Subject: Carrier for our UV-C lamps

Hello,

We build field machines to order, one grower at a time. Growers now want mildew treated with UV-C light at night, without a driver. We need a self-driving carrier that straddles one crop row and takes the lamps over it. We expect to sell about 30 a year, as a middle-priced machine.

The plants stand up to 400 mm tall and 500 mm wide. The wheel paths beside them are 1,000 mm apart, centre to centre, and the headlands are bare. The lamps' frame weighs 45 kg with its own cells and hangs from four M8 bolts. It must work at 1 m/s for 4 hours, climb a 15% slope and stand on it without power. Across the track, the front and rear wheels can be 150 mm out of level with each other.

Our chargers are for 48 V, and we count on 800 W of rated drive power. Without lamps it should weigh no more than 105 kg. It travels in a trailer that is 1.6 m long, 1.6 m wide and 1.4 m high inside.

It works in dew, dust and rain, so the electrics need IP65. It has to find its position and heading by satellite, even at a standstill, and send its data the same way, because many fields have no phone signal. UV-C harms eyes and skin: a stop on the machine, or one by radio, must halt it and put out the lamps. One person must be able to free a dead machine and push it.

We are a sheet-metal and welding shop, and buy in other work. There is no money for steel moulds or press tools at this number. Our press brake can't fold a channel much deeper than it is wide.

Please send us a design with your reasons.

Regards,
The workshop

---

**What the row and the slope ask for**

The plants fill a space 500 wide and 400 high, and the lamps need room above them. The wheels must run 1,000 apart. My estimate for the robot is 119 kg, which is 14 over the target, so I size the drive for 164 kg with lamps.

On firm soil I take a rolling resistance of 0.08: 164 × 9.81 × 0.08 = 129 N. A 15% slope adds 239 N. Two driven wheels of 400 mm diameter then need 368 × 0.2 / 2 = 37 N m each. The worst case for the frame is a blocked machine at the motors' peak, with 400 N under each drive wheel.

**Two driven wheels, two casters**

Four steered wheels would need four more drives with their own bearings and cables. Four fixed driven wheels would scrape the soil in every turn, and two more hub motors in place of the casters would add about 21 kg. So two hub motors drive and steer by their difference in speed, and two bought swivel casters with 260 mm tyres carry the other end.

**One pivot for uneven ground**

A rigid frame would lift a wheel when its ends are 150 mm out of level. Springs would let the lamps' height change with the load. I let the whole caster portal swing about a lengthwise shaft. 150 mm over a 1,000 mm track is 8.6°, and the stops stand at 12°. The lamps hang only from the drive beam and the stop plate, both on the same side of the pivot, so the swing stays free.

With the casters caught at axle height, the peak pull bends the shaft with 800 N × 0.47 m = 376 N m. At 30 mm diameter that is 142 MPa, before the rise at the fillet, so it is turned from 42CrMo4. Two sealed spherical plain bearings, 107.5 mm apart, carry it with 3.5 kN each. They align themselves, which welded sheet seats need. Two rubber blocks, 175 mm out, end the swing. The 350 N m that lifts a wheel loads one block with 2 kN.

**The cabinet as backbone**

Two side rails of the frame's section, 0.65 m long, would add about 8 kg, and the electrics would still need a box. I make the box the only link between the portals. As an open tray of 1.5 mm sheet it would fail in twist, so a channel 128 × 34 mm is welded under its floor. This closed keel sees 350,000 / (2 × 4,300 × 1.5) = 27 MPa in shear. Doublers at the rear wall lead the load into the drive beam.

**Folded hats with tubes behind them**

Beams, legs and posts are hat sections, 124 mm wide and 40 deep, cut by laser and folded from stainless 304. They need no press tool, stand up to the wet, and bolt flange to flange with M8 on a 100 mm grid. Free holes take brackets.

The weak point of an open hat is twist. At the peak, 400 N × 0.6 m, plus about 270 N of weight that the fork then carries 0.265 m behind the beam, puts about 310 N m into each side of the drive beam. A 4 mm hat alone would see about 300 MPa in shear, and 304 yields near 120. A 40 × 20 × 3 tube welded behind each half of the crown sees 310,000 / (2 × 629 × 3) = 82 MPa. Gussets lead this twist from the tubes to the bolted flanges. On the caster beam, the tubes butt on an 8 mm plate round the pivot, and small caps keep their ends square.

Each drive fork is 154 mm wide inside and 300 deep. The brake can't fold that, so it is two folded halves with a weld down the middle.

**Inside the drive wheels**

A chain from the cabinet would run open beside the plants. A direct hub motor of the same diameter would need 45 / 9.6 = 4.7 times the stator length, about 130 mm, and only 104 mm lie between the main bearings. So a bought 48 V motor kit drives a planetary gear of 24, 48 and 120 teeth, at 5:1.

- Rated: 9.6 N m × 5 × 0.94 = 45 N m at the wheel, against 37 needed.
- Peak: 80 N m. Each planet then carries 80 / 0.075 / 3 = 356 N on its teeth. Sun and planets are case-hardened 16MnCr5.
- Speed: 400 / 5 = 80 rpm, or 1.68 m/s.
- Brake: 12 N m on the rotor, without current, is 60 N m at the wheel. The two wheels together hold 600 N, against 239 on the slope.

The hub's shell, covers and discs are turned from 6061, and the gears are cut by a gear shop. A partition with its own seal keeps the gears' grease from motor and brake. The fixed axle is clamped in the fork by two M16 nuts. Slots on its flats and a bolted torque arm back up the friction.

**Power, stops and lamps**

A 48 V, 30 Ah lithium iron phosphate pack sits toward the drive end, for grip. Two 25 A controllers feed the motors, whose peak is 19 A each. A converter makes 24 V for the computer, data terminal, brakes and safety relay.

The button on the lid and a radio receiver open both channels of the relay. Its contacts cut the contactor, both controllers' torque, the brakes' supply and that of two lamp relays in series, which the lamps' frame has to bring. Nothing yet senses a person in the machine's way at night. Safety-rated outdoor sensors must open the relay too; their range has to be worked out from the stopping distance and the reach of the UV-C. A key switch opens the brakes from a buffer battery: 14.4 Wh / 32 W is about 27 minutes. Left on at the 15% slope, the key alone would let the machine run off with 239 − 129 = 110 N. So the buffer battery's lead passes two poles of the charge socket, which take a spring-return grip on a 2 m lead that comes with the key: the brakes open only while the grip is held.

**Antennas above the frame**

Two satellite antennas, 500 mm apart, give heading at a standstill. They share a vacuum-formed ASA dome, whose tool can be of wood or resin instead of steel. The data terminal stands on the other end of the same shelf. Both mounts are printed in PA12.

**Cables out of the plants' way**

Motor and mast cables leave the cabinet by glands, pass grommets in the drive beam, and run inside the legs and posts. Each motor has one 7.5 mm cable with a plug in the leg. It enters the hollow axle over a guard whose slanted edges turn stems aside.

**Assembly and service**

The hubs are built on the bench. Legs, posts and forks go on the drive beam, then the cabinet, the hubs and the caster portal, whose shaft is locked by nuts inside the cabinet. The electrics go in on one wired plate, then the battery and the lid. The shelf and its antennas come last. A wheel comes out rearward after its cable is unplugged and unclipped, and torque arm and nuts are off.

**Check against the brief**

- Row: met while the casters trail. The cable guards leave 716 mm between them, and trailing casters stay more than 300 mm from the centreline at full swing. A reversal can turn one in to about 200 mm there, so it belongs on the headlands. The lowest point over the row is the swung caster beam, at 483 mm. Under the keel, at 502, the lamps have only about 100 mm over the tallest plants. Does your frame fit there, with the distance that the lamps need from the leaves? If not, the legs must be longer.
- Wheel paths: met on level ground, 1,000 mm. At 8.6° of swing the casters run 600 × sin 8.6° = 90 mm to one side of the drive wheels' tracks. Whether the paths have room for that stays open until you tell me their width.
- Lamps: met, two M8 in the drive beam's lower flange and two in the stop plate, about 110 N each at rest if the weight is centred. The 4 mm flange yields at its holes only at 8 × 4 × 210 = 6,720 N.
- Speed and slope: met for torque on firm soil, 45 N m against 37, and for speed, 1.68 m/s against 1. Grip on wet soil is to be tested.
- Standing without power: met for the brakes' torque, 600 N against 239. Grip on wet soil is to be tested.
- Uneven ground: met, 208 mm at the stops.
- Run time: missed once the person sensors are on. At an estimated draw of 320 W on level, firm soil, 1,440 Wh × 0.9 / 320 W is 4.05 hours, with almost no reserve. The sensors will need more than the 4 W left over, so the pack must grow to suit their draw and leave a tenth in hand. It already fills its place lengthwise, so its fit in the cabinet must be checked, and the 24 V converter, with 88 of its 100 W taken, must be sized for the sensors too.
- 48 V: met for the pack's nominal voltage. Can your chargers charge lithium iron phosphate, and stop at 52 V? Without that they don't suit this pack. Drive power: met by the motors' rating only. The motors are wound for 400 rpm at 9.6 N m, and their shafts give 2 × 9.6 × 41.9 = 804 W together. A winding for 375 rpm would give 754 W, which is 46 too little. Whether the closed hubs can shed the heat at that rating has to be worked out before release.
- Mass: missed, at an estimated 119 kg. The tubes, the keel and the geared hubs cost this weight. I know no cheap way to save 14 kg: can you accept 119, plus the sensors and the larger pack?
- Trailer: met. 1,387 long, 1,196 high, and 1,388 wide with both casters turned out.
- IP65: to be tested. The lid's gasket is squeezed by 2 mm, and the rim skews by an estimated 1.5 when the pivot's stop lifts a wheel. That is the weakest seal: the 0.5 mm left must also cover the folds' tolerance and the foam's set, and I still have to work these out.
- Position, heading and data link: to be tested in the field.
- Stops and lamps: to be tested with the lamps' frame connected. Sensing a person at night: missed.
- Pushing by one person: to be tested. The brakes open while the grip is held, but the gears still turn.
- Price: not costed. Sixty geared hubs a year are the largest risk, and need quotes first.

The model that follows still lacks the person sensors, and the pack and converter to suit them. I can't release it for building until they are in it, and the hubs' heat and the lid's seal are worked out.

design.py (build123d, millimetres) builds the pieces and their assembly, and ends with product, the parts list, where each made piece names the folder of its shop programs. Its other words: bodies: what moves as one, the first standing still; joins: how the copies of a body hold; joints: a tree, each at 0 in the pose drawn; stops: copies that meet at the end of a range; couples: gears, screws, belts and cables; rolls: how it runs on the floor; cables: drawn only; order: each copy with the way it comes from, and how far; show: about six seconds of the product at work; along: threaded on before the wire is fixed; carries: the load of its use; yearly: how many are made in a year; spec: the ratings, loads, sizes and flows of such a product; drives: what moves each axis; tools: tool points with their payload. Part 1 of 4:

FILE: design.py
"""Straddling UV-C field robot: two portals of folded hat section, joined by the control cabinet."""
from math import acos, atan2, cos, degrees, hypot, pi, radians, sin, tan

from build123d import *


SIDES = (-1, 1)
X, Y, Z = Vector(1, 0, 0), Vector(0, 1, 0), Vector(0, 0, 1)
ON_BASE = (Align.CENTER, Align.CENTER, Align.MIN)
HANGING = (Align.CENTER, Align.CENTER, Align.MAX)
BONDED_SEALS = {3: (7.5, 3, 1), 6: (10, 6, 1), 8: (14, 8, 1), 10: (16, 10, 1.5)}  # outside, lip, thickness
CLEAR = {3: 3.4, 4: 4.5, 5: 5.5, 6: 6.6, 8: 9, 10: 11}  # clearance holes
INSERTS = {4: (5.6, 8.1, 11), 6: (8, 12.7, 14)}  # heat-set inserts: hole, length, depth of the hole
HARD_WASHER, FRAME_WASHER = (30, 17, 4), (16, 8.4, 1.6)  # EN 14399-5, M16; ISO 7089, M8

# ---- Frame. CASTER_Y and PORTAL are the flange faces of the two beams.
TRACK, CASTER_Y, PORTAL, BEAM_Z = 1000, -8, 720, 600
PITCH, EDGE = 100, 12  # bolt grid, and its distance from the edges
HAT_W, HAT_CROWN, HAT_D, LEG_T = PITCH + 2 * EDGE, 68, 40, 3
BEAM_T = 4  # of the beams and the drive legs
# A tube behind each half of a crown takes the twist that an open hat can't: at the drives' peak pull, 310 N m a side, the drive portal stays under 175 MPa.
TUBE, TUBE_T, TUBE_CORNER, TUBE_L, DRIVE_TUBE_X = (40, 20), 3, 4.5, 410, 140
# Gussets tie the drive beam's tubes to its flanges, beside the bolts of the cabinet and of the legs: from standing to rated pull their welds swing by 70 MPa at most.
RIB_X, RIB_TIP, RIB_RELIEF = (145, 185, TRACK / 2 - 32, TRACK / 2 + 32), (8, 60), 5
CROWN_PLATE = (150, 44, 8)  # spreads the pivot's moment into the caster beam's tubes
TUBE_CAP = (TUBE[0], TUBE[1] - CROWN_PLATE[2])  # closes what stands of a tube's end above the crown plate
CROWN_Y, STUB_HOLE, STUB_SINK = CASTER_Y + HAT_D, 16.5, 19
ROW = (-PITCH / 2, PITCH / 2)
LEG_X, POST_X = TRACK / 2, 375
TOP_ROW = BEAM_Z + PITCH / 2
HEAD_Z = BEAM_Z + 4 * PITCH
BEAM_L = TRACK + HAT_W
BEAM_HOLES = (140, 165, 300, *(x + r for x in (POST_X, LEG_X) for r in ROW))
LONG_LEG_L = 5 * PITCH + 2 * EDGE

FOOT_W, FOOT_L, FOOT_T, FOOT_Z = 134, 130, 3, 320
FOOT_LIP, GUSSET_H, GUSSET_TOP, FOOT_TAB, FOOT_RELIEF = 16, 142, 24, 31, 3
RELIEF_END_D, RELIEF_END_Y = 6, 10  # the round end of the bend relief under a gusset's tab
CASTER_LEG_L = TOP_ROW + EDGE - FOOT_Z - FOOT_T  # the leg stands on its foot
FOOT_ROWS = (TOP_ROW - 2 * PITCH, TOP_ROW - 3 * PITCH)

AXLE_Y, AXLE_Z = 985, BEAM_Z - 4 * PITCH
FORK_W, FORK_H, FORK_T, FORK_TIP, FORK_NOSE = 164, 156, 5, 50, 35
FORK_REACH = AXLE_Y - PORTAL
FORK_WINDOW = ((36, -50), (222, 0), (36, 50))
AXLE_FLATS, SLOT_PLAY, ARM_REACH = 12, 0.2, 40
# The guard under a motor's lead, measured inboard from the cheek, and along y and z from the axle
GUARD_T, GUARD_Z, GUARD_BOLTS = 2, (-43, -20), [(y, -34) for y in (-110, -60)]
GUARD = ((6, -150), (60, -66), (60, 12), (6, 60))
LEAD_LOOP, LEAD_WINDOW, P_CLIP_RISE, P_CLIP_FOOT = (54, -50), (-16, -175), 6.5, 13

SHELF_L, SHELF_Y, SHELF_Z, SHELF_T, SHELF_LIPS = 996, (562, 800), 1095, 1.5, (53, 25)
HEAD_T, HEAD_FLANGE, HEAD_TAB = 2, 45, 38
HEAD_TOP = SHELF_Z - SHELF_T
BRACKET_X, BRACKET_Y, BRACKET_W, BRACKET_H, BRACKET_FLANGE = 497, 711, (170, 90), 161, 30
BRACKET_BOLT_Y, BRACKET_ROWS = 698, (HEAD_Z - 40, HEAD_Z + 60)
POST_STUD = (POST_X - 35, PORTAL + 25)  # flush studs
BRACKET_STUD_X, BRACKET_STUD_Y = 480, (-60, 60)
SHELF_STUDS = [(s * x, y) for s in SIDES for x, y in (POST_STUD, *((BRACKET_STUD_X, BRACKET_Y + y) for y in BRACKET_STUD_Y))]
HEAD_BOLTS = [(ROW[1], ROW[0]), (ROW[1], ROW[1]), (ROW[0], ROW[1])]  # outward and up from the middle of a post's head

# ---- Antennas
MOUNT_X, MOUNT_Y, MOUNT_SCREWS, MOUNT_CABLE = 436, 684, (-58, 18), 58
GROMMET_HOLE, GROMMET_ROOM = 14, 18
PANEL, PANEL_TILT, PANEL_SHIFT, PANEL_SCREWS = (300, 260, 12), 13, 26, (-34, -6)
PANEL_LEDGE, PANEL_BACK = 2, 2.5  # the back plate stands out round the cover
MOUNT_BASE, MOUNT_TOP, MOUNT_H = (36, 144), (44, 150), 50
MOUNT_POCKET, MOUNT_POCKET_X = (18, 52), -4.5  # off centre, so that it leans with the seat and stays inside the wall
PEDESTAL, PEDESTAL_SCREWS = (232, 96, 44), [(x, y) for x in (-24, 24) for y in (-80, 88)]
RADOME_L, RADOME_W, RADOME_H, RADOME_T, RADOME_BASE_T = 710, 200, 40, 2.5, 3
# The base lies inside the dome's rim, with room for the dome to grow and shrink by 1 at each end; the wall leans in over the gasket, and squeezes its edge by a quarter of its width.
BASE_INSET, RADOME_GASKET = 4.5, (3, 9, 6)  # the gasket's inset, width and thickness
LUG_D, LUG_X, LUG_Y, LUG_HOLE = 16, 78, (-245, -140, 140, 245), 6  # wide holes, in which the screws follow the dome
LUG_SCREWS, LUG_WASHER = [(s * LUG_X, y) for s in SIDES for y in LUG_Y], (12, 4.2, 1.5)
RADOME_Z = SHELF_Z + PEDESTAL[2]
BASELINE, PATCH_SCREWS, RECEIVER_Y, RECEIVER_SCREWS, STOP_ANTENNA = 500, (-18, 18), 160, (-28, 28), (24, -140)

# ---- Cabinet
CAB_W, CAB_L, CAB_T, CAB_Z, CAB_H = 300, 650, 1.5, BEAM_Z - 64, 135.5
DOUBLER_T, DOUBLER_W, DOUBLER_H = 3, CAB_W - 2 * CAB_T - 0.4, 2 * (BEAM_Z - CAB_Z - CAB_T) - 0.4
CAB_REAR = PORTAL - DOUBLER_T
CAB_FRONT, CAB_Y, FLOOR_Z = CAB_REAR - CAB_L, CAB_REAR - CAB_L / 2, CAB_Z + CAB_T
# With the floor, the keel is a closed box. It carries the 350 N m of roll that lift a wheel when the pivot is on its stop, and the rim skews by 1.5.
KEEL_W, KEEL_D, KEEL_CAP_INSET, KEEL_DRAIN, KEEL_DRAIN_Y = 128, 34, 3, 6, (-305, 305)
KEEL_Z = CAB_Z - KEEL_D
BULKHEAD_W, BULKHEAD_T, BULKHEAD_LAP = 248, 4, 5
GUTTER, GUTTER_LIP = 10, 13  # the rim that the gasket seals on
CAB_BOLTS = [(x, r) for x in (-130, -45, 45, 130) for r in ROW]
GLAND_X, MOTOR_GLAND_Z, MAST_GLAND_Z = 128, BEAM_Z - 14, BEAM_Z + 14
GLANDS = [(s * GLAND_X, z) for s in SIDES for z in (MOTOR_GLAND_Z, MAST_GLAND_Z)]
LID_L, LID_H, LID_Z, LID_OPEN = 648, 15.5, CAB_Z + 154, 124
HINGE_X, HINGE_Z, HINGE_Y = -155.5, CAB_Z + CAB_H + 1.5, (CAB_Y - 272, CAB_Y + 272)
KNUCKLE_D, KNUCKLE_L, KNUCKLE_TAIL, KNUCKLE_BORE, KNUCKLE_GAP = 10, 18, 12, 5.2, 0.5
LOCKS = [(120, CAB_Y + s * 215) for s in SIDES]
LOCK_HOLE, LOCK_FLATS, PANEL_HOLE = 16.3, 14, 22.3  # 22.3: IEC 60947-5-1 operator hole
CAM_REACH, CAM_W, CAM_T, CAM_SQUARE = 26, 18, 4, 8
CAM_WING, CAM_LEAD_IN, CAM_RAMP = 17, 3, 15  # the leading side's reach, and its ramp's height and angle
CAM_Z = CAB_Z + CAB_H - CAB_T - CAM_T
LID_STUDS = [(sx * 13.5, 110 + sy * 13.5) for sx in SIDES for sy in SIDES]
GASKET_W, GASKET_T, GASKET_INSET = 12, 6, 5
WALL_UNITS, SWITCH_Z = {"Isolator": 305, "Charge socket": 240, "Release switch": 370, "Lamp socket": 175}, CAB_Z + 104  # on the far wall

# ---- Beam pivot
# Casters held at the drives' peak pull bend the shaft with 376 N m: 142 MPa, and 270 in its fillet.
PIVOT_SWING, SHAFT_D, SHAFT_FILLET, STUB_FILLET, SHAFT_FLANGE = 12, 30, 2.5, 1, (60, 6.5)
HOUSING_EAR, HOUSING_T, HOUSING_BOSS, HOUSING_H = 13, 10, 70, 19
HOUSING_SPIGOT, SPIGOT_HOLE, HOUSING_LIP = (60, 7), 60.4, 3
PIVOT_BEARING = (47, 18, 22, 40.7)  # ISO 12240-1 E 30: outside, width of the outer and the inner ring, sphere
HOUSING_BORES = (44, 46.98)  # through, and the bearing's M7 seat
BEARING_MIDDLE = HOUSING_LIP - HOUSING_SPIGOT[1] + PIVOT_BEARING[1] / 2  # above the housing's back
HOUSING_GROOVE = (24.75, BEARING_MIDDLE + PIVOT_BEARING[1] / 2, 1.85)  # DIN 472, 47
HOUSING_BOLTS = [(sx * 42, sz * 32) for sx in SIDES for sz in SIDES]
SADDLE_L, SADDLE_H, SADDLE_RIM = 96, 118, 5  # the welded box that carries the inner bearing; its cheeks stand on the keel's walls
SADDLE_Y = CAB_FRONT + CAB_T
# The stops lie 175 out along the beam, where each takes 2 kN on 1000 mm2 of rubber, and meet it flat
BUFFER_REACH, BUFFER, BUFFER_FOOT, BUFFER_SCREWS, BUFFER_THREAD, STRIKER = 175, (50, 20, 15), (80, 3), (-32, 32), 11, (60, 30, 4)
STOP_T, STOP_REACH, STOP_DROP = BUFFER[1], BUFFER_REACH + BUFFER_FOOT[0] / 2 + 3, TUBE[0] / 2 + STRIKER[2] + BUFFER[2]
STOP_Y = CAB_FRONT - BULKHEAD_T - STOP_T / 2
STOP_BOLTS = [(s * x, KEEL_Z + KEEL_D / 2) for s in SIDES for x in (80, 110)]
LAMP_BOLTS, LAMP_THREAD = [(s * 95, 0) for s in SIDES], 16  # M8 under the stop plate, for the front of the lamps' frame

# ---- Casters: tyre 4.10/3.50-4
CASTER_R, CASTER_TRAIL, CASTER_YAW = 130, 64, (14, 22)
CASTER_PLATE, CASTER_BOLTS = (96, 126, 5), [(sx * 36, sy * 52) for sx in SIDES for sy in SIDES]
YOKE_W, YOKE_T, YOKE_TOP, CASTER_HUB = 104, 4, FOOT_Z - 19, 70

# ---- Hub motor, along its axle from the tyre's middle toward the cable end
MODULE, SUN_TEETH, PLANET_TEETH, RING_TEETH, BACKLASH = 1.25, 24, 48, 120, 0.1
RATIO = RING_TEETH // SUN_TEETH
GEAR_HRC, GEAR_CASE = 60, 0.3  # sun and planets are case-hardened for 600 MPa on their flanks at the peak; the ring's flanks see 270, and stay soft
PLANET_R, PLANET_ANGLES = MODULE * (SUN_TEETH + PLANET_TEETH) / 2, (0, 120, 240)
GEAR_Z, SUN_Z = (-33, -19), (-33, -18)
# A partition in the shell shuts the greased gears off from the dry room of motor and brake; its seal runs on the rotor's nose, and the rotor's sealed bearings close the way along the axle.
GREASE_SEAL, RIB_R, RIB_Z = (42, 35, 4), 78, (-13, -2)
RIM_D, RIM_HALF, FLANGE_R, FLANGE_T, SHELL_BORE = 202, 42, 116, 6, 174  # 8 inch rim for a 4.00-8 tyre
COVER_SCREWS, COVER_SCREW_R, RING_SCREWS, RING_SCREW_R = 8, 94.5, 6, 82
COVER_FACE, SPOKES, SPOKE_W, POCKET_R, POCKET_DEPTH, POCKET_CORNER = 58, 8, 8, (34, 76), 3, 5
TYRE_W, LUGS, LUG_W, LUG_H = 100, 10, 26, 16
# The tyre is drawn free. It is stretched over two knurled seats, and the covers squeeze its beads with 2.7 kN, which holds 175 N m when wet.
BEAD_GRIP, BEAD_SQUEEZE = 1, 4
CHEEK, AXLE_END, AXLE_BORE = FORK_W / 2 - FORK_T, 108, 8.5
SHOULDER = CHEEK - HARD_WASHER[2]  # a nut at 80 N m clamps its cheek on the hardened washer with 65 MPa; the two ends hold 145 N m by friction, before the flats bear
MAIN_BEARING_Z, SEAL_Z, PLANET_BEARING_Z = 52, 65, GEAR_Z[0] + 2.5
# The rotor's two bearings are pressed into it with a spacer between them. Their inner rings slide, and a wave spring presses them against the axle's collar:
# the rotor has no play, and the spring's 150 N outweigh the armature's pull.
ROTOR_BEARING_Z, BEARINGS_END, ROTOR_SEAT, ROTOR_END = (-5, 10), 17, 18.49, 20.5
ROTOR_SPACER, WAVE_SPRING = (36.8, 33, 8), (29, 25.4, 2)  # outside, bore, length as fitted
SPRING_END = BEARINGS_END + WAVE_SPRING[2]
CARRIER_Z, CARRIER_DISC_Z, STATOR_Z, MAGNET_Z, WEB_Z, BOARD_Z = (-51, -35), -45, (2, 30), (-2, 34), 22, 36
DISC_Z, BOSS_Z, FLANGE_Z, COLLAR_Z = (-10, -5), -13, -7, ROTOR_BEARING_Z[0] - 2.5  # the rotor disc's faces and its boss; the magnet ring's seat on it; the axle's collar
BRAKE_R, BRAKE_GAP, BRAKE_SHIM, SPRING_T = (24, 40), 0.3, (80, 63, 0.5), 0.5
ARMATURE_R, RIVET_ANGLES, RIVET_RELIEF = 32, (0, 120, 240), [(0, 0), (4.5, 0), (4.5, -2), (0, -3.6)]  # the spring's screws and rivets alternate on one circle
CARRIER_KEY, STATOR_KEY = (6, 14, sum(CARRIER_Z) / 2, 6.5), (6, 12, 29, 8)  # DIN 6885 A: width, length, middle, radius of the keyway's floor
DOWEL, DOWEL_R, DOWEL_Z = (3, 10), 47, 26  # clocks the stator's teeth to the Hall board; the radius is its tip's
CABLE_SLOT = (8, 12, 45)  # width, length, middle
ROTOR_SCREWS, ROTOR_SCREW_R, BRAKE_SCREW_R, BRAKE_ANGLES = 6, 72.5, 28, (60, 180, 300)
BRAKE_LEAD_ANGLE, BRAKE_LEAD_HOLE = 100, 5
HALL_R, HALL_SPAN, HALL_PLUG_R, HALL_SCREW_R, HALL_SCREW_ANGLES, BOARD_T = (35, 72), 38, 44, 41, (-28, 28), 1.6
SLOTS, POLES = 18, 20
MOTOR_TORQUE, MOTOR_PEAK, MOTOR_RPM, EFFICIENCY = 9.6, 17, 400, 0.94  # N m

# Half sections of the turned pieces: (radius, z), or (radius, z, chamfer). Hundredths are the clearance or interference of a fit.
AXLE_GROOVE = (9.5, CARRIER_Z[1] - 0.1, 1.3)  # DIN 471, 20: radius, start, width; a groove's play lies under the piece that its clip holds
BEARING_GROOVE = (11.95, SPRING_END - 0.1, 1.3)  # DIN 471, 25
STATOR_GROOVE = (11, BOARD_Z - 0.1, 1.3)  # DIN 471, 23
ROTOR_GROOVE = (19.5, BEARINGS_END - 0.1, 1.6)  # DIN 472, 37
AXLE = [(0, -AXLE_END), (8, -AXLE_END, 1), (8, -SHOULDER), (10, -SHOULDER, 0.3), (10, CARRIER_Z[0] - 0.5), (10.02, CARRIER_Z[0]), (10.02, COLLAR_Z), (14, COLLAR_Z, 0.3), (14, ROTOR_BEARING_Z[0]),
        (12.495, ROTOR_BEARING_Z[0]), (12.495, BEARING_GROOVE[1]), (12.45, sum(BEARING_GROOVE[1:])), (12.45, WEB_Z), (11.52, WEB_Z), (11.52, STATOR_GROOVE[1]), (11.475, sum(STATOR_GROOVE[1:])), (11.475, MAIN_BEARING_Z, 0.3),
        (10, MAIN_BEARING_Z), (10, SHOULDER, 0.3), (8, SHOULDER), (8, AXLE_END, 1), (AXLE_BORE / 2, AXLE_END), (AXLE_BORE / 2, 41), (0, 39.5)]
PLANET_SEAT, PLANET_GROOVE = 14.99, (15.7, PLANET_BEARING_Z + 9, 1.3)  # radius of the bearing's seat; DIN 472, 30
SHELL = [(SHELL_BORE / 2, -RIM_HALF, 1), (RIM_D / 2, -RIM_HALF, 1), (RIM_D / 2, -22), (92, -2), (92, 2), (RIM_D / 2, 22), (RIM_D / 2, RIM_HALF, 1),
         (SHELL_BORE / 2, RIM_HALF, 1), (SHELL_BORE / 2, RIB_Z[1]), (RIB_R, RIB_Z[1], 0.5), (RIB_R, RIB_Z[0], 0.5), (SHELL_BORE / 2, RIB_Z[0])]
PARTITION_Z = (SUN_Z[1], SUN_Z[1] + GREASE_SEAL[2])
PARTITION = [(GREASE_SEAL[0] / 2, PARTITION_Z[0], 0.3), (RIB_R, PARTITION_Z[0]), (RIB_R, GEAR_Z[1]), (86.97, GEAR_Z[1], 0.5), (86.97, RIB_Z[0], 0.8), (RIB_R, RIB_Z[0]),
             (RIB_R, PARTITION_Z[1]), (GREASE_SEAL[0] / 2, PARTITION_Z[1], 0.3)]
COVER = [(82, 35, 0.5), (86.97, 35, 0.5), (86.97, RIM_HALF), (FLANGE_R, RIM_HALF, 2), (FLANGE_R, RIM_HALF + FLANGE_T, 1), (88, RIM_HALF + FLANGE_T),
         (84, COVER_FACE), (27, COVER_FACE), (23, SEAL_Z + 6), (17.5, SEAL_Z + 6, 0.5), (17.5, SEAL_Z), (16, SEAL_Z), (16, SEAL_Z - 1), (20.99, SEAL_Z - 1),
         (20.99, MAIN_BEARING_Z, 0.5), (82, MAIN_BEARING_Z)]
COVER_GROOVE, PARTITION_GROOVE = ((85.45, z, 2.7) for z in (37, GEAR_Z[1] + 1.5))  # for the O-rings
RING = [(MODULE * (RING_TEETH - 2) / 2, GEAR_Z[0]), (86.97, GEAR_Z[0], 0.5), (86.97, GEAR_Z[1], 0.8), (MODULE * (RING_TEETH - 2) / 2, GEAR_Z[1])]
SUN = [(10.5, SUN_Z[0], 0.3), (MODULE * (SUN_TEETH + 2) / 2, SUN_Z[0], 0.5), (MODULE * (SUN_TEETH + 2) / 2, SUN_Z[1]), (13.03, SUN_Z[1]), (13.03, COLLAR_Z - 1, 0.5), (10.5, COLLAR_Z - 1, 0.3)]
PLANET = [(12, GEAR_Z[0]), (MODULE * (PLANET_TEETH + 2) / 2, GEAR_Z[0], 0.5), (MODULE * (PLANET_TEETH + 2) / 2, GEAR_Z[1], 0.5), (PLANET_SEAT, GEAR_Z[1], 0.5),
          (PLANET_SEAT, sum(PLANET_GROOVE[1:])), (PLANET_GROOVE[0], sum(PLANET_GROOVE[1:])), PLANET_GROOVE[:2], (PLANET_SEAT, PLANET_GROOVE[1]), (PLANET_SEAT, PLANET_BEARING_Z, 0.3), (12, PLANET_BEARING_Z)]
PLANET_PIN = [(0, CARRIER_DISC_Z), (5.02, CARRIER_DISC_Z, 0.5), (5.02, CARRIER_Z[1]), (7.5, CARRIER_Z[1]), (7.5, PLANET_BEARING_Z), (5, PLANET_BEARING_Z), (5, GEAR_Z[1], 0.3), (0, GEAR_Z[1])]
PIN_GROOVE = (4.8, PLANET_BEARING_Z + 9, 1.1)  # DIN 471, 10
# The carrier's press fit holds 120 N m against a peak of 102; its two keys clock it and back it up.
CARRIER = [(10, CARRIER_Z[0], 0.3), (30, CARRIER_Z[0], 0.5), (30, CARRIER_DISC_Z), (56, CARRIER_DISC_Z, 0.5), (56, CARRIER_Z[1], 0.5), (10, CARRIER_Z[1], 0.3)]
ROTOR = [(13, SUN_Z[1], 0.5), (GREASE_SEAL[1] / 2, SUN_Z[1], 0.8), (GREASE_SEAL[1] / 2, BOSS_Z), (38, BOSS_Z, 0.5), (38, DISC_Z[0]), (76, DISC_Z[0], 0.3), (76, FLANGE_Z), (69.98, FLANGE_Z),
         (69.98, DISC_Z[1], 0.5), (23, DISC_Z[1]), (23, ROTOR_END, 0.5), (ROTOR_SEAT, ROTOR_END, 0.5), (ROTOR_SEAT, sum(ROTOR_GROOVE[1:])), (ROTOR_GROOVE[0], sum(ROTOR_GROOVE[1:])), ROTOR_GROOVE[:2],
         (ROTOR_SEAT, ROTOR_GROOVE[1]), (ROTOR_SEAT, ROTOR_BEARING_Z[0]), (17, ROTOR_BEARING_Z[0]), (17, COLLAR_Z - 1), (13, COLLAR_Z - 1)]
STATOR_CARRIER = [(41, STATOR_Z[0], 0.5), (44.97, STATOR_Z[0], 0.5), (44.97, STATOR_Z[1]), (47, STATOR_Z[1]), (47, BOARD_Z, 0.3), (11.5, BOARD_Z, 0.3), (11.5, WEB_Z, 0.3), (41, WEB_Z)]
FLANGE_Y = CROWN_Y + CROWN_PLATE[2]
SHOULDER_Y = FLANGE_Y + SHAFT_FLANGE[1]
SHAFT_SEATS = tuple(y - PIVOT_BEARING[2] / 2 + s * BEARING_MIDDLE for s, y in zip(SIDES, (CAB_FRONT, SADDLE_Y + SADDLE_L)))  # where the two inner rings start
SHAFT_WASHER, PIVOT_SHIM = (37, 21, 3), (42, 30.1, 1)  # ISO 7089 M20; DIN 988
SEAT_END = SHAFT_SEATS[1] + PIVOT_BEARING[2]
SHAFT_NUT_Y = SEAT_END + SHAFT_WASHER[2]  # these nuts take 80 N m, for 20 kN, and the beam's nut 150 N m, for 47 kN
SHAFT = [(0, CROWN_Y - 31), (8, CROWN_Y - 31, 1.2), (8, FLANGE_Y), (SHAFT_FLANGE[0] / 2, FLANGE_Y, 0.5), (SHAFT_FLANGE[0] / 2, SHOULDER_Y, 0.5), (SHAFT_D / 2, SHOULDER_Y),
         (SHAFT_D / 2, SEAT_END - 0.5, 0.5), (10, SEAT_END - 0.5), (10, SHAFT_NUT_Y + 23, 1), (0, SHAFT_NUT_Y + 23)]
SHAFT_FILLETS = {(8, FLANGE_Y): STUB_FILLET, (SHAFT_D / 2, SHOULDER_Y): SHAFT_FILLET}
SUPPORT_RING = [(SHAFT_D / 2 + 0.05, SHOULDER_Y, SHAFT_FILLET), (20, SHOULDER_Y, 0.3), (20, SHAFT_SEATS[0], 0.3), (SHAFT_D / 2 + 0.05, SHAFT_SEATS[0], 0.3)]
HINGE_PIN = [(0, -8), (4.5, -8, 1), (4.5, 0), (2.5, 0), (2.5, 40, 0.4), (0, 40)]
HINGE_GROOVE = (2, 2 * KNUCKLE_L + 2 * KNUCKLE_GAP, 0.8)  # DIN 6799, 4
PIVOT_SPACER = (36, 30.5, SHAFT_SEATS[1] - SHAFT_SEATS[0] - PIVOT_BEARING[2] - PIVOT_SHIM[2])  # outside, bore, length
INNER_SPACER, OUTER_SPACER = (17, 12.3, CASTER_HUB - 20), (17, 12.3, (YOKE_W - CASTER_HUB) / 2 - YOKE_T)

# ---- Inside the cabinet
DECK_Z, DECK_T, DECK_W, DECK_Y, DECK_NOTCH = FLOOR_Z + 10, 5, 272, (82, 410), (144, 208)
DECK_TOP = DECK_Z + DECK_T
DECK_SCREWS = [(s * 127, y) for s in SIDES for y in (212, 400)]
CONTROLLERS, CONTROLLER_SCREWS = [(s * 104, 140) for s in SIDES], [(s * 20, s * 50) for s in SIDES]
COMPUTER, COMPUTER_SCREWS = (52, 246), [(s * 54, 0) for s in SIDES]
CONTACTOR, CONTACTOR_SCREWS = (85, 372), [(0, s * 31) for s in SIDES]
FUSE, FUSE_SCREWS = (30, 325), [(s * 17, 0) for s in SIDES]
RELEASE_BATTERY, RELEASE_SCREWS = (86, 309), [(s * 27, 0) for s in SIDES]
CHOPPER, CHOPPER_SCREWS = (31.5, 385), [(s * 22, 0) for s in SIDES]
RAIL, RAIL_L, RAIL_SCREWS = (-58, 350), 124, [(s * 45, 0) for s in SIDES]
MODULES = {"Converter": (-90, 52), "Safety relay": (-52, 22.5), "Stop receiver": (-31.5, 17.5), "Ground block": (-14.5, 15), "Control fuse": (-2.5, 8)}  # x, width
IO_BOARD, IO_SIZE, IO_SCREWS, IO_Z = (-66, 250), (100, 76), [(sx * 45, sy * 33) for sx in SIDES for sy in SIDES], DECK_Z + 12
IO_PLUGS = {"supply": (-27, 31), "stop": (-5, 31), "sense": (20, 31), "CAN": (-25, -31), "lamps": (-3, -31), "computer": (22, -31)}
UNIT_SCREWS = [(x + dx, y + dy) for (x, y), holes in (*((c, CONTROLLER_SCREWS) for c in CONTROLLERS), (COMPUTER, COMPUTER_SCREWS),
                                                      (CONTACTOR, CONTACTOR_SCREWS), (FUSE, FUSE_SCREWS), (RELEASE_BATTERY, RELEASE_SCREWS), (CHOPPER, CHOPPER_SCREWS),
                                                      (RAIL, RAIL_SCREWS)) for dx, dy in holes]
BATTERY, BATTERY_Y, TRAY_T, TRAY_W, TRAY_LIP = (228, 278, 112), 560, 1.5, 274, 18
BATTERY_Z, BATTERY_HANDLE = FLOOR_Z + TRAY_T, (136, 20, 31)
STRAP_W, STRAP_T, STRAP_Y, STRAP_STUD_X = 30, 1.5, (BATTERY_Y - 60, BATTERY_Y + 60), 128
PAD_T, STRAP_H = 2, BATTERY[2] + 1.5  # the pad is squeezed by a quarter
STRAP_STUDS = [(s * STRAP_STUD_X, y) for y in STRAP_Y for s in SIDES]
CLIP_RISE, BEAM_CLIP, POST_CLIP_Z, FORK_CLIP, PLUG_Z, PLUG_L = 9, (290, 9.5), 810, (LEG_X - 26, AXLE_Z + 50), 430, 56
LID_CLIP, WALL_CLIP, WALL_RUN_X = (-95, 480), (300, CAB_Z + 114), 141  # the stop button's lead; the long cables pass outside the straps' nuts


# ======== Sketches that several pieces share

def polar(r, angle):
    return r * cos(radians(angle)), r * sin(radians(angle))


def circle_of(count, r, start=0):
    return [polar(r, start + k * 360 / count) for k in range(count)]


def folded(points, t, plane):
    """Section of a sheet that lies to the left of the points, with square bends of one thickness inside radius."""
    corners = [Vector(p) for p in points]
    left = [Z.cross((b - a).normalized()) * t for a, b in zip(corners, corners[1:])]
    inner = [corners[0] + left[0], *(p + a + b for p, a, b in zip(corners[1:], left, left[1:])), corners[-1] + left[-1]]
    with BuildSketch(plane) as section:
        with BuildLine():
            Polyline(*corners, *inner[::-1], close=True)
        make_face()
        for p, q, a, b in zip(corners[1:], inner[1:], left, left[1:]):
            outside, inside = (p, q) if a.cross(b).Z > 0 else (q, p)
            fillet(section.vertices().sort_by_distance(inside)[0], t)
            fillet(section.vertices().sort_by_distance(outside)[0], 2 * t)
    return section.sketch


def chamfered(outline):
    """The corners of a half section, with its chamfers worked in."""
    points = []
    for before, (r, z, *size), after in zip(outline[-1:] + outline, outline, outline[1:] + outline[:1]):
        for other in (before, after) if size else ():
            step = size[0] / hypot(other[0] - r, other[1] - z)
            points.append((r + (other[0] - r) * step, z + (other[1] - z) * step))
        points += [] if size else [(r, z)]
    return points


def half_section(outline, *grooves):
    with BuildSketch(Plane.XZ) as section:
        with BuildLine():
            Polyline(*chamfered(outline), close=True)
        make_face()
        for groove in grooves:
            with Locations(groove[:2]):
                Rectangle(3, groove[2], align=Align.MIN, mode=Mode.SUBTRACT)
    return section.sketch


def sleeve(outside, bore, length):
    return [(bore / 2, 0, 0.3), (outside / 2, 0, 0.3), (outside / 2, length, 0.3), (bore / 2, length, 0.3)]


def flanks(teeth, addendum, dedendum, thinning):
    """Five points up one flank and five down the other of each 20 degree involute tooth; the first tooth lies on +x."""
    pitch = MODULE * teeth / 2
    base = pitch * cos(radians(20))
    involute = lambda r: tan(acos(min(base / r, 1))) - acos(min(base / r, 1))
    half = lambda r: degrees((pi * MODULE / 2 - thinning) / (2 * pitch) + involute(pitch) - involute(r))
    radii = (pitch - dedendum * MODULE, max(base, pitch - 0.6 * MODULE), pitch, pitch + 0.5 * MODULE, pitch + addendum * MODULE)
    return [([polar(r, k * 360 / teeth - half(r)) for r in radii], [polar(r, k * 360 / teeth + half(r)) for r in radii[::-1]]) for k in range(teeth)]


def ring_gaps():
    return flanks(RING_TEETH, 1.25, 1.1, -BACKLASH)


def toothed(teeth, z):
    with BuildSketch(Plane.XY.offset(z)) as outline:
        with BuildLine():
            for (up, down), (following, _) in zip(teeth, teeth[1:] + teeth[:1]):
                Spline(*up)
                Line(up[-1], down[0])
                Spline(*down)
                Line(down[-1], following[0])
        make_face()
    return outline.sketch


def holes(points, d, plane=Plane.XY):
    with BuildSketch(plane) as pattern:
        with Locations(*points):
            Circle(d / 2)
    return pattern.sketch


def outline_of(points, r, plane=Plane.XY):
    with BuildSketch(plane) as shape:
        with BuildLine():
            Polyline(*points, close=True)
        make_face()
        if r:
            fillet(shape.vertices(), r)
    return shape.sketch


def mirrored(half):
    return [*half, *((-x, y) for x, y in half[::-1])]


# ======== Frame

def hat_section(t, start, length, stations):
    """A hat along x, its flanges on z = 0, with a pair of bolt holes at each station."""
    flange, crown, top = HAT_W / 2, HAT_CROWN / 2 - t, HAT_D - t
    with BuildPart() as hat:
        extrude(folded([(-flange, 0), (-crown, 0), (-crown, top), (crown, top), (crown, 0), (flange, 0)], t, Plane.YZ.offset(start)), length, dir=X)
        fillet(hat.edges().filter_by(Axis.Z).filter_by(lambda e: abs(e.center().Y) > flange - 1), 4)
        extrude(holes([(x, y) for x in stations for y in ROW], CLEAR[8]), t, mode=Mode.SUBTRACT)
    return hat.part


def make_caster_beam():
    with BuildPart() as beam:
        add(hat_section(BEAM_T, -BEAM_L / 2, BEAM_L, [s * x for s in SIDES for x in BEAM_HOLES]))
        Hole(STUB_HOLE / 2)
    return beam.part


def make_drive_beam():
    with BuildPart() as beam:
        add(hat_section(BEAM_T, -BEAM_L / 2, BEAM_L, [s * x for s in SIDES for x in BEAM_HOLES if x > CAB_W / 2] + sorted({x for x, _ in CAB_BOLTS})))
        extrude(holes([(x, BEAM_Z - z) for x, z in GLANDS], GROMMET_HOLE), HAT_D, mode=Mode.SUBTRACT)
    return beam.part


def make_torque_tube():
    """Welded to the crown along both sides; its outer end stays open and drains it."""
    with BuildPart() as tube:
        with BuildSketch(Plane.YZ):
            RectangleRounded(*TUBE, TUBE_CORNER)
            RectangleRounded(TUBE[0] - 2 * TUBE_T, TUBE[1] - 2 * TUBE_T, TUBE_CORNER - TUBE_T, mode=Mode.SUBTRACT)
        extrude(amount=TUBE_L)
    return tube.part


def make_beam_gusset():
    """Stands on the flange, the web and the tube, and is welded to all three; x points back from the flange's face, y away from the beam's middle."""
    web, tube, back = HAT_CROWN / 2, TUBE[0] / 2, HAT_D + TUBE[1] - TUBE_CORNER
    with BuildPart() as gusset:
        with BuildSketch() as outline:
            Polygon((BEAM_T, web + RIB_RELIEF), (BEAM_T + RIB_RELIEF, web), (HAT_D, web), (HAT_D, tube + RIB_RELIEF), (HAT_D + RIB_RELIEF, tube), (back, tube), (back, web),
                    RIB_TIP, (BEAM_T, RIB_TIP[1]), align=None)
            fillet(outline.vertices().sort_by_distance((HAT_D, web, 0))[0], 2 * BEAM_T)
        extrude(amount=BEAM_T / 2, both=True)
    return gusset.part


def make_striker():
    """Welded under a tube of the caster beam, where it meets the buffer."""
    with BuildPart() as striker:
        with BuildSketch():
            RectangleRounded(*STRIKER[:2], 2)
        extrude(amount=STRIKER[2])
    return striker.part


def make_crown_plate():
    """Welded all round to the caster beam's crown, and to the two tubes that butt on it."""
    with BuildPart() as plate:
        with BuildSketch():
            RectangleRounded(*CROWN_PLATE[:2], 2)
        extrude(amount=CROWN_PLATE[2])
        with Locations((0, 0, CROWN_PLATE[2])):
            CounterSinkHole(STUB_HOLE / 2, STUB_SINK / 2, counter_sink_angle=90)
    return plate.part


def make_tube_cap():
    """Stands on the crown plate and is welded to it and round the tube's inner end, which it keeps square under twist."""
    with BuildPart() as cap:
        with BuildSketch() as outline:
            Rectangle(*TUBE_CAP, align=(Align.CENTER, Align.MIN))
            fillet(outline.vertices().group_by(Axis.Y)[-1], TUBE_CORNER)
        extrude(amount=BEAM_T)
    return cap.part


def make_caster_leg():
    return hat_section(LEG_T, -EDGE, CASTER_LEG_L, [k * PITCH for k in range(4)])


def make_drive_leg():
    return hat_section(BEAM_T, -EDGE, LONG_LEG_L, [k * PITCH for k in range(6)])


def make_post():
    return hat_section(LEG_T, -EDGE, LONG_LEG_L, [k * PITCH for k in range(6)])


def make_foot():
    """Caster plate with two gussets, whose tabs turn in behind the leg's flanges."""
    half, t, tab_z = FOOT_W / 2, FOOT_T, FOOT_LIP + FOOT_RELIEF
    side = [(-FOOT_L / 2, -1), (FOOT_L / 2, -1), (FOOT_L / 2, 24), (GUSSET_TOP, GUSSET_H), (2 * t, GUSSET_H), (2 * t, tab_z), (RELIEF_END_Y, tab_z), (RELIEF_END_Y, FOOT_LIP), (-FOOT_L / 2, FOOT_LIP)]
    with BuildPart() as foot:
        extrude(folded([(-half, GUSSET_H), (-half, 0), (half, 0), (half, GUSSET_H)], t, Plane.XZ), FOOT_L / 2, both=True)
        extrude(outline_of(side, 0, Plane.YZ), FOOT_W, both=True, mode=Mode.INTERSECT)
        tab = extrude(folded([(half - FOOT_TAB, 0), (half, 0), (half, 3 * t)], t, Plane.XY.offset(tab_z)), GUSSET_H - tab_z, dir=Z)
        mirror(tab, Plane.YZ)
        extrude(holes([(RELIEF_END_Y, FOOT_LIP + RELIEF_END_D / 2)], RELIEF_END_D, Plane.YZ), FOOT_W, both=True, mode=Mode.SUBTRACT)
        extrude(holes([(x, z - FOOT_Z) for x in ROW for z in FOOT_ROWS], CLEAR[8], Plane.XZ), t, both=True, mode=Mode.SUBTRACT)
        extrude(holes(CASTER_BOLTS, CLEAR[8]), t, mode=Mode.SUBTRACT)
    return foot.part


def make_outer_cheek():  # the brake can't fold so deep a fork in one piece
    """Half of a drive fork; the two halves are welded down the middle of the web, behind the leg."""
    half, end = FORK_W / 2, FORK_REACH + FORK_NOSE
    with BuildPart() as cheek:
        extrude(folded([(0, 0), (half, 0), (half, end)], FORK_T, Plane.XY), FORK_H / 2, both=True)
        with BuildSketch(Plane.YZ) as arm:
            Polygon((-1, -FORK_H / 2), (30, -FORK_H / 2), (end, -FORK_TIP / 2), (end, FORK_TIP / 2), (30, FORK_H / 2), (-1, FORK_H / 2), align=None)
            fillet(arm.vertices().group_by(Axis.X)[-1], 10)
            add(outline_of(FORK_WINDOW, 6), mode=Mode.SUBTRACT)
            with Locations((FORK_REACH, 0)):
                Circle(8.1, mode=Mode.SUBTRACT)
                with Locations(*[(0, s * (AXLE_FLATS + SLOT_PLAY + 4) / 2) for s in SIDES]):
                    Rectangle(20, 4)
                Rectangle(FORK_NOSE, AXLE_FLATS + SLOT_PLAY, align=(Align.MIN, Align.CENTER), mode=Mode.SUBTRACT)
        extrude(amount=FORK_W, both=True, mode=Mode.INTERSECT)
        extrude(holes([(ROW[1], z) for z in ROW], CLEAR[8], Plane.XZ), FORK_T, both=True, mode=Mode.SUBTRACT)
    return cheek.part


def make_inner_cheek():
    with BuildPart() as cheek:
        add(make_outer_cheek())
        extrude(holes([(FORK_REACH - ARM_REACH, 0)], CLEAR[8], Plane.YZ), FORK_W, mode=Mode.SUBTRACT)  # torque arm's bolt
        extrude(holes([(FORK_REACH + y, s * z) for y, z in GUARD_BOLTS for s in SIDES], CLEAR[6], Plane.YZ), FORK_W, mode=Mode.SUBTRACT)  # the guard's bolts, either way up
    return cheek.part


LEAD_WAY = (Vector(LEAD_WINDOW) - Vector(LEAD_LOOP)).normalized()
P_CLIP = Vector(LEAD_LOOP) + LEAD_WAY * 45
P_CLIP_SCREW = P_CLIP + LEAD_WAY.cross(Z) * P_CLIP_FOOT


def make_left_cable_guard():
    """A fin under the motor's lead, whose slanted edges turn stems aside; the origin is where the axle leaves the cheek."""
    (low, top), ends = GUARD_Z, (GUARD[0][1], GUARD[-1][1])
    with BuildPart() as guard:
        extrude(folded([(GUARD[1][0], top), (0, top), (0, low)], GUARD_T, Plane.XZ.offset(-ends[0])), ends[1] - ends[0], dir=Y)
        with BuildSketch() as outline:
            Polygon((0, ends[0]), *GUARD, (0, ends[1]), align=None)
            fillet(outline.vertices().group_by(Axis.X)[-1], 20)
        extrude(amount=low, mode=Mode.INTERSECT)
        fillet(guard.edges().filter_by(Axis.X).group_by(Axis.Z)[0], 6)
        extrude(holes(GUARD_BOLTS, CLEAR[6], Plane.YZ), GUARD_T, mode=Mode.SUBTRACT)
        extrude(holes([P_CLIP_SCREW], CLEAR[5]), low, mode=Mode.SUBTRACT)
    return guard.part


def make_right_cable_guard():
    with BuildPart() as guard:
        add(mirror(make_left_cable_guard(), Plane.YZ, mode=Mode.PRIVATE))
    return guard.part


def make_torque_arm():
    with BuildPart() as arm:
        with BuildSketch():
            SlotCenterPoint((-ARM_REACH / 2, 0), (0, 0), 34)
            with BuildSketch(mode=Mode.SUBTRACT):
                Circle(8.1)
                Rectangle(20, AXLE_FLATS + SLOT_PLAY, mode=Mode.INTERSECT)
            with Locations((-ARM_REACH, 0)):
                Circle(CLEAR[8] / 2, mode=Mode.SUBTRACT)
        extrude(amount=FORK_T)
    return arm.part


def make_right_head_plate():
    """Reaches out from behind a post's head to the shelf's end bracket; the origin is the middle of the head."""
    t, inner, outer, low, top = HEAD_T, -HAT_W / 2, BRACKET_X - HEAD_T - POST_X, -HAT_W / 2, HEAD_TOP - HEAD_Z
    with BuildPart() as plate:
        extrude(folded([(outer, -HEAD_TAB), (outer, t), (inner, t)], t, Plane.XY.offset(low)), top - low - 3 * t, dir=Z)
        extrude(folded([(HEAD_FLANGE, top), (0, top), (0, top - 4 * t)], t, Plane.YZ.offset(inner)), outer - inner - BRACKET_FLANGE, dir=X)
        extrude(holes(HEAD_BOLTS, CLEAR[8], Plane.XZ), t, both=True, mode=Mode.SUBTRACT)
        extrude(holes([(BRACKET_BOLT_Y - PORTAL, z - HEAD_Z) for z in BRACKET_ROWS], CLEAR[8], Plane.YZ), outer, mode=Mode.SUBTRACT)
        extrude(holes([(POST_STUD[0] - POST_X, POST_STUD[1] - PORTAL)], CLEAR[5]), top, mode=Mode.SUBTRACT)
        extrude(holes([(MOUNT_X - POST_X, MOUNT_Y + MOUNT_CABLE - PORTAL)], GROMMET_HOLE), top, mode=Mode.SUBTRACT)
    return plate.part


def make_left_head_plate():
    with BuildPart() as plate:
        add(mirror(make_right_head_plate(), Plane.YZ, mode=Mode.PRIVATE))
    return plate.part


def make_left_shelf_bracket():
    """Tapered end plate, its outer face on x = 0; the lower flange turns in under the head plate."""
    with BuildPart() as bracket:
        extrude(folded([(BRACKET_FLANGE, 0), (0, 0), (0, -BRACKET_H), (BRACKET_FLANGE, -BRACKET_H)], HEAD_T, Plane.XZ), BRACKET_W[0] / 2, both=True)
        extrude(outline_of(mirrored([(BRACKET_W[1] / 2, -BRACKET_H - 10), (BRACKET_W[1] / 2, 8 - BRACKET_H), (BRACKET_W[0] / 2, -14), (BRACKET_W[0] / 2, 10)]), 4, Plane.YZ), BRACKET_FLANGE, both=True, mode=Mode.INTERSECT)
        extrude(holes([(BRACKET_BOLT_Y - BRACKET_Y, z - HEAD_TOP) for z in BRACKET_ROWS], CLEAR[8], Plane.YZ), HEAD_T, mode=Mode.SUBTRACT)
        extrude(holes([(BRACKET_X - BRACKET_STUD_X, y) for y in BRACKET_STUD_Y], CLEAR[5]), -HEAD_T, mode=Mode.SUBTRACT)
    return bracket.part


def make_right_shelf_bracket():
    with BuildPart() as bracket:
        add(mirror(make_left_shelf_bracket(), Plane.YZ, mode=Mode.PRIVATE))
    return bracket.part


def make_shelf():
    front, rear = (y - PORTAL for y in SHELF_Y)
    with BuildPart() as shelf:
        extrude(folded([(rear, -SHELF_LIPS[1]), (rear, 0), (front, 0), (front, -SHELF_LIPS[0])], SHELF_T, Plane.YZ), SHELF_L / 2, both=True)
        fillet(shelf.edges().filter_by(Axis.Y).filter_by(lambda e: e.length < 2 * SHELF_T), 4)
        for points, d in ((SHELF_STUDS, 5), ([(s * MOUNT_X, MOUNT_Y + y) for s in SIDES for y in MOUNT_SCREWS], CLEAR[6]),
                          ([(s * MOUNT_X, MOUNT_Y + MOUNT_CABLE) for s in SIDES], GROMMET_HOLE)):
            extrude(holes([(x, y - PORTAL) for x, y in points], d), -SHELF_T, mode=Mode.SUBTRACT)
    return shelf.part


# ======== Antennas

PANEL_SEAT = Plane(origin=(0, 0, MOUNT_H), x_dir=(cos(radians(PANEL_TILT)), 0, sin(radians(PANEL_TILT))), z_dir=(-sin(radians(PANEL_TILT)), 0, cos(radians(PANEL_TILT))))


def make_panel_mount():
    with BuildPart() as mount:
        with BuildSketch():
            RectangleRounded(*MOUNT_BASE, 5)
        with BuildSketch(PANEL_SEAT):
            RectangleRounded(*MOUNT_TOP, 5)
        loft()
        with BuildSketch(PANEL_SEAT.offset(-6)):  # room for the panel's screws
            with Locations((MOUNT_POCKET_X, sum(PANEL_SCREWS) / 2)):
                RectangleRounded(*MOUNT_POCKET, 6)
        extrude(amount=-MOUNT_H, mode=Mode.SUBTRACT)
        extrude(holes([(0, y) for y in PANEL_SCREWS], CLEAR[5], PANEL_SEAT), -7, mode=Mode.SUBTRACT)
        extrude(holes([(0, y) for y in MOUNT_SCREWS], INSERTS[6][0]), INSERTS[6][2], mode=Mode.SUBTRACT)
        extrude(holes([(0, MOUNT_CABLE)], GROMMET_ROOM), 2 * MOUNT_H, mode=Mode.SUBTRACT)
    return mount.part


def make_panel_antenna():
    """Flat satellite data terminal; the origin is its seat on the mount."""
    with BuildPart() as panel:
        with BuildSketch():
            with Locations((PANEL_SHIFT, 0)):
                RectangleRounded(*PANEL[:2], 5)
        extrude(amount=PANEL[2])
        fillet(panel.edges().group_by(Axis.Z)[-1], 1.5)
        with BuildSketch():
            with Locations((PANEL_SHIFT, 0)):
                RectangleRounded(PANEL[0] + 2 * PANEL_LEDGE, PANEL[1] + 2 * PANEL_LEDGE, 5 + PANEL_LEDGE)
        extrude(amount=PANEL_BACK)
        extrude(holes([(0, y) for y in PANEL_SCREWS], 5), 9, mode=Mode.SUBTRACT)
    return panel.part

def make_pedestal():
    length, width, height = PEDESTAL
    with BuildPart() as pedestal:
        for z, flare in ((0, 6), (height / 2, 0), (height, 12)):
            with BuildSketch(Plane.XY.offset(z)):
                SlotOverall(length + flare, width + flare, rotation=90)
        loft()
        with BuildSketch(Plane.XY.offset(4)):  # hollow
            SlotOverall(length - 10, width - 10, rotation=90)
            with Locations(*PEDESTAL_SCREWS, *[(0, y) for y in MOUNT_SCREWS]):
                Circle(8, mode=Mode.SUBTRACT)
        extrude(amount=height, mode=Mode.SUBTRACT)
        extrude(holes([(0, y) for y in MOUNT_SCREWS], INSERTS[6][0]), INSERTS[6][2], mode=Mode.SUBTRACT)
        extrude(holes(PEDESTAL_SCREWS, INSERTS[4][0], Plane.XY.offset(height)), -INSERTS[4][2], mode=Mode.SUBTRACT)
        extrude(holes([(0, MOUNT_CABLE)], GROMMET_ROOM), 4, mode=Mode.SUBTRACT)
    return pedestal.part


def dome(inset):
    """The radome's body along y, less a wall of that thickness."""
    half, straight = RADOME_W / 2, (RADOME_L - RADOME_W) / 2
    with BuildSketch(Plane.XZ.offset(-straight)) as section:
        Ellipse(half - inset, RADOME_H - inset)
        Rectangle(half, RADOME_H, align=Align.MIN, mode=Mode.INTERSECT)
    with BuildPart() as body:
        revolve(section.sketch, Axis((0, straight, 0), Z), 180)
        extrude(section.sketch, straight, dir=-Y)
        add(mirror(section.sketch, Plane.YZ, mode=Mode.PRIVATE))
        extrude(amount=straight, dir=-Y)
        mirror(about=Plane.XZ)
    return body.part


def make_radome():  # the formed wall runs from 2.1 at the crown to 2.9, and is drawn even
    with BuildPart() as radome:
        add(dome(0))
        add(dome(RADOME_T), mode=Mode.SUBTRACT)
    return radome.part


def make_radome_lug():
    """Solvent-bonded under the dome; it seats on the base, and so sets the gasket's squeeze."""
    seat = Plane.XY.offset(RADOME_BASE_T)
    with BuildPart() as lug:
        extrude(holes([(LUG_X, 0)], LUG_D, seat), RADOME_H)
        with BuildSketch(Plane.XZ):
            Ellipse(RADOME_W / 2 - RADOME_T, RADOME_H - RADOME_T)
        extrude(amount=LUG_D, both=True, mode=Mode.INTERSECT)
        extrude(holes([(LUG_X, 0)], INSERTS[4][0], seat), INSERTS[4][2], mode=Mode.SUBTRACT)
    return lug.part


def make_radome_gasket():
    inset, width, thickness = RADOME_GASKET
    with BuildPart() as gasket:
        with BuildSketch():
            SlotOverall(RADOME_L - 2 * inset, RADOME_W - 2 * inset, rotation=90)
            SlotOverall(RADOME_L - 2 * (inset + width), RADOME_W - 2 * (inset + width), rotation=90, mode=Mode.SUBTRACT)
        extrude(amount=thickness)
    return gasket.part


def make_radome_base():
    """Ground plane of the two GNSS antennas, and the sealed floor of the dome: the cable enters by a gland, and every screw has a sealing washer."""
    with BuildPart() as base:
        with BuildSketch():
            SlotOverall(RADOME_L - 2 * BASE_INSET, RADOME_W - 2 * BASE_INSET, rotation=90)
            for points, d in ((PEDESTAL_SCREWS, CLEAR[4]), (LUG_SCREWS, LUG_HOLE), ([(0, MOUNT_CABLE)], LOCK_HOLE), ([(x, RECEIVER_Y) for x in RECEIVER_SCREWS], CLEAR[3]),
                              ([(x, s * BASELINE / 2) for s in SIDES for x in PATCH_SCREWS], CLEAR[3])):
                add(holes(points, d), mode=Mode.SUBTRACT)
        extrude(amount=RADOME_BASE_T)
    return base.part


def make_patch_antenna():
    with BuildPart() as antenna:
        Cylinder(32, 10, align=ON_BASE)
        Box(38, 38, 18, align=ON_BASE)
        extrude(holes([(x, 0) for x in PATCH_SCREWS], 3), 7, mode=Mode.SUBTRACT)
    return antenna.part


def make_gnss_receiver():
    with BuildPart() as receiver:
        Box(68, 64, 16, align=ON_BASE)
        fillet(receiver.edges().filter_by(Axis.Z), 4)
        extrude(holes([(x, 0) for x in RECEIVER_SCREWS], 3), 7, mode=Mode.SUBTRACT)
    return receiver.part


def make_stop_antenna():
    with BuildPart() as antenna:
        Box(26, 72, 14, align=ON_BASE)
        fillet(antenna.edges().filter_by(Axis.Z), 6)
    return antenna.part


# ======== Cabinet

def make_cabinet_shell():
    """Floor and long walls, with the rim for the gasket; the origin is under the middle of the floor."""
    half, lip = CAB_W / 2, CAB_W / 2 - GUTTER
    wall = [(half, 0), (half, CAB_H), (lip, CAB_H), (lip, CAB_H + GUTTER_LIP)]
    with BuildPart() as shell:
        extrude(folded([(-x, z) for x, z in wall[::-1]] + wall, CAB_T, Plane.XZ), CAB_L / 2, both=True)
        with Locations(*[(0, s * CAB_L / 2, CAB_H) for s in SIDES]):
            Box(2 * lip + 4.5, 2 * GUTTER, 3 * GUTTER_LIP, mode=Mode.SUBTRACT)
        extrude(holes([(y - CAB_Y, SWITCH_Z - CAB_Z) for y in WALL_UNITS.values()], PANEL_HOLE, Plane.YZ), half, mode=Mode.SUBTRACT)
    return shell.part


def end_wall(patterns):
    """Its outer face lies on y = 0, and its rim turns toward +y."""
    half, rim_half, lip_half = CAB_W / 2 - CAB_T, CAB_W / 2 - GUTTER + 2, CAB_W / 2 - GUTTER - CAB_T - 0.2
    ear, top, relief = rim_half + 2, CAB_H - CAB_T - 0.2, CAB_H - 4 * CAB_T
    with BuildPart() as wall:
        extrude(folded([(GUTTER, CAB_H + GUTTER_LIP), (GUTTER, CAB_H), (0, CAB_H), (0, relief - 2)], CAB_T, Plane.YZ), rim_half, both=True)
        with Locations(*[(s * (lip_half + GUTTER), 2 * GUTTER - 2 * CAB_T, CAB_H) for s in SIDES]):
            Box(2 * GUTTER, 2 * GUTTER, 3 * GUTTER_LIP, mode=Mode.SUBTRACT)
        extrude(outline_of(mirrored([(half, CAB_T), (half, top), (ear, top), (ear, relief)]), CAB_T, Plane.XZ), CAB_T, dir=Y)
        for points, d in patterns:
            extrude(holes([(x, z - CAB_Z) for x, z in points], d, Plane.XZ), CAB_T, both=True, mode=Mode.SUBTRACT)
    return wall.part


def make_front_wall():
    return end_wall([([(0, BEAM_Z)], SPIGOT_HOLE), ([(x, BEAM_Z + z) for x, z in HOUSING_BOLTS], CLEAR[10])])


def make_rear_wall():
    return end_wall([(GLANDS, LOCK_HOLE), ([(x, BEAM_Z + z) for x, z in CAB_BOLTS], CLEAR[8])])


def make_doubler():
    """One on each face of the rear wall; they lead the drive beam's moment into the side walls and the floor."""
    with BuildPart() as doubler:
        with BuildSketch():
            RectangleRounded(DOUBLER_W, DOUBLER_H, 2)
            add(holes(CAB_BOLTS, CLEAR[8]), mode=Mode.SUBTRACT)
            add(holes([(x, z - BEAM_Z) for x, z in GLANDS], LOCK_HOLE), mode=Mode.SUBTRACT)
        extrude(amount=DOUBLER_T)
    return doubler.part


def make_keel():
    """Seam-welded under the floor along both walls; after coating, it is waxed inside through its two drains."""
    half = KEEL_W / 2
    with BuildPart() as keel:
        extrude(folded([(-half, KEEL_D), (-half, 0), (half, 0), (half, KEEL_D)], CAB_T, Plane.XZ), CAB_L / 2, both=True)
        extrude(holes([(0, y) for y in KEEL_DRAIN_Y], KEEL_DRAIN), CAB_T, mode=Mode.SUBTRACT)
    return keel.part


def make_keel_cap():
    """Closes the keel's rear end, and hands its twist to the floor under the doublers."""
    with BuildPart() as cap:
        with BuildSketch() as outline:
            Rectangle(KEEL_W - 2 * CAB_T, KEEL_D - CAB_T, align=(Align.CENTER, Align.MAX))
            fillet(outline.vertices().group_by(Axis.Y)[0], CAB_T)
        extrude(amount=DOUBLER_T)
    return cap.part


def make_bulkhead():
    """Closes the keel's front end and laps on the front wall; the stop plate is bolted to its ears."""
    with BuildPart() as bulkhead:
        with BuildSketch():
            RectangleRounded(BULKHEAD_W, KEEL_D + 2 * BULKHEAD_LAP, 4)
            add(holes([(x, 0) for x, _ in STOP_BOLTS], CLEAR[8]), mode=Mode.SUBTRACT)
        extrude(amount=BULKHEAD_T)
    return bulkhead.part


def make_lid():
    """The origin is the middle of its top face. The long skirts lap the ends of the short ones, which closes the corners."""
    x, y, corner = CAB_W / 2, LID_L / 2, 2 * CAB_T + 0.2
    with BuildPart() as lid:
        extrude(folded([(x, -LID_H), (x, 0), (-x, 0), (-x, -LID_H)], CAB_T, Plane.XZ), y - corner, both=True)
        extrude(folded([(y, -LID_H), (y, 0), (-y, 0), (-y, -LID_H)], CAB_T, Plane.YZ), x - corner, both=True)
        with Locations(*[(s * (x - CAB_T / 2), 0, -LID_H) for s in SIDES]):
            Box(CAB_T, LID_L, LID_H - corner, align=ON_BASE)
        with Locations(*[(0, s * (y - CAB_T / 2), -LID_H) for s in SIDES]):
            Box(2 * (x - corner + CAB_T), CAB_T, LID_H - corner, align=ON_BASE)
        for points, d in (([(0, CAB_Y)], PANEL_HOLE), (LID_STUDS, CLEAR[6])):
            extrude(holes([(px, py - CAB_Y) for px, py in points], d), -CAB_T, mode=Mode.SUBTRACT)
        with BuildSketch():
            with Locations(*[(px, py - CAB_Y) for px, py in LOCKS]):
                Circle(LOCK_HOLE / 2)
                Rectangle(LOCK_FLATS + 0.3, 20, mode=Mode.INTERSECT)
        extrude(amount=-CAB_T, mode=Mode.SUBTRACT)
    return lid.part


def make_lid_gasket():
    """Soft closed-cell EPDM sponge, ASTM D1056 2A1."""
    width, length = CAB_W - 2 * GASKET_INSET, CAB_L - 2 * GASKET_INSET
    with BuildPart() as gasket:
        with BuildSketch():
            RectangleRounded(width, length, 8)
            RectangleRounded(width - 2 * GASKET_W, length - 2 * GASKET_W, 4, mode=Mode.SUBTRACT)
        extrude(amount=GASKET_T)
    return gasket.part


def knuckle_outline():
    wall = -CAB_W / 2 - HINGE_X
    with BuildSketch() as outline:
        Circle(KNUCKLE_D / 2)
        Polygon((0, 0), (wall - 4, -KNUCKLE_TAIL), (wall, -KNUCKLE_TAIL), (wall, -2.5), (4, 2), align=None)
        fillet(outline.vertices().filter_by(lambda v: v.X < 1 and v.Y < -4), 3.5)
    return outline.sketch


def make_hinge_knuckle():
    with BuildPart() as knuckle:
        extrude(knuckle_outline(), KNUCKLE_L)
        Hole(KNUCKLE_BORE / 2)
    return knuckle.part


def make_hinge_pin():
    with BuildPart() as pin:
        revolve(half_section(HINGE_PIN, HINGE_GROOVE), Axis.Z)
    return pin.part


def make_lock_body():
    with BuildPart() as body:
        with BuildSketch():
            RectangleRounded(38, 52, 4)
        extrude(amount=4, taper=15)
        with BuildSketch():
            Circle(8)
            Rectangle(LOCK_FLATS, 20, mode=Mode.INTERSECT)
        extrude(amount=CAM_Z + CAM_T + 0.5 - LID_Z)
        with Locations((0, 0, 4)):
            CounterBoreHole(6, 9.5, 3)
    return body.part


def make_lock_spindle():
    shank = LID_Z - CAM_Z - CAM_T
    with BuildPart() as spindle:
        revolve(half_section([(0, -shank), (5.9, -shank), (5.9, 1), (9.3, 1), (9.3, 5, 0.5), (7, 5), (7, 2.5), (0, 2.5)]), Axis.Z)
        with Locations((0, 0, 2.5)):
            Cylinder(2.5, 2.5, align=ON_BASE)
            Box(2, 10, 2.5, align=ON_BASE)
        with Locations((0, 0, -shank)):
            Box(CAM_SQUARE, CAM_SQUARE, CAM_T - 0.2, align=HANGING)
        extrude(holes([(0, 0)], 6, Plane.XY.offset(-shank - CAM_T)), 13, mode=Mode.SUBTRACT)
    return spindle.part


def cam_outline():
    with BuildSketch() as outline:
        Circle(CAM_REACH)
        with Locations((-CAM_W / 2, -CAM_WING)):
            Rectangle(2 * CAM_REACH, CAM_WING + CAM_W / 2, align=Align.MIN, mode=Mode.INTERSECT)
        fillet(outline.vertices().filter_by(lambda v: abs(v.Y) > 1), 4)
        Rectangle(CAM_SQUARE + 0.2, CAM_SQUARE + 0.2, mode=Mode.SUBTRACT)
    return outline.sketch
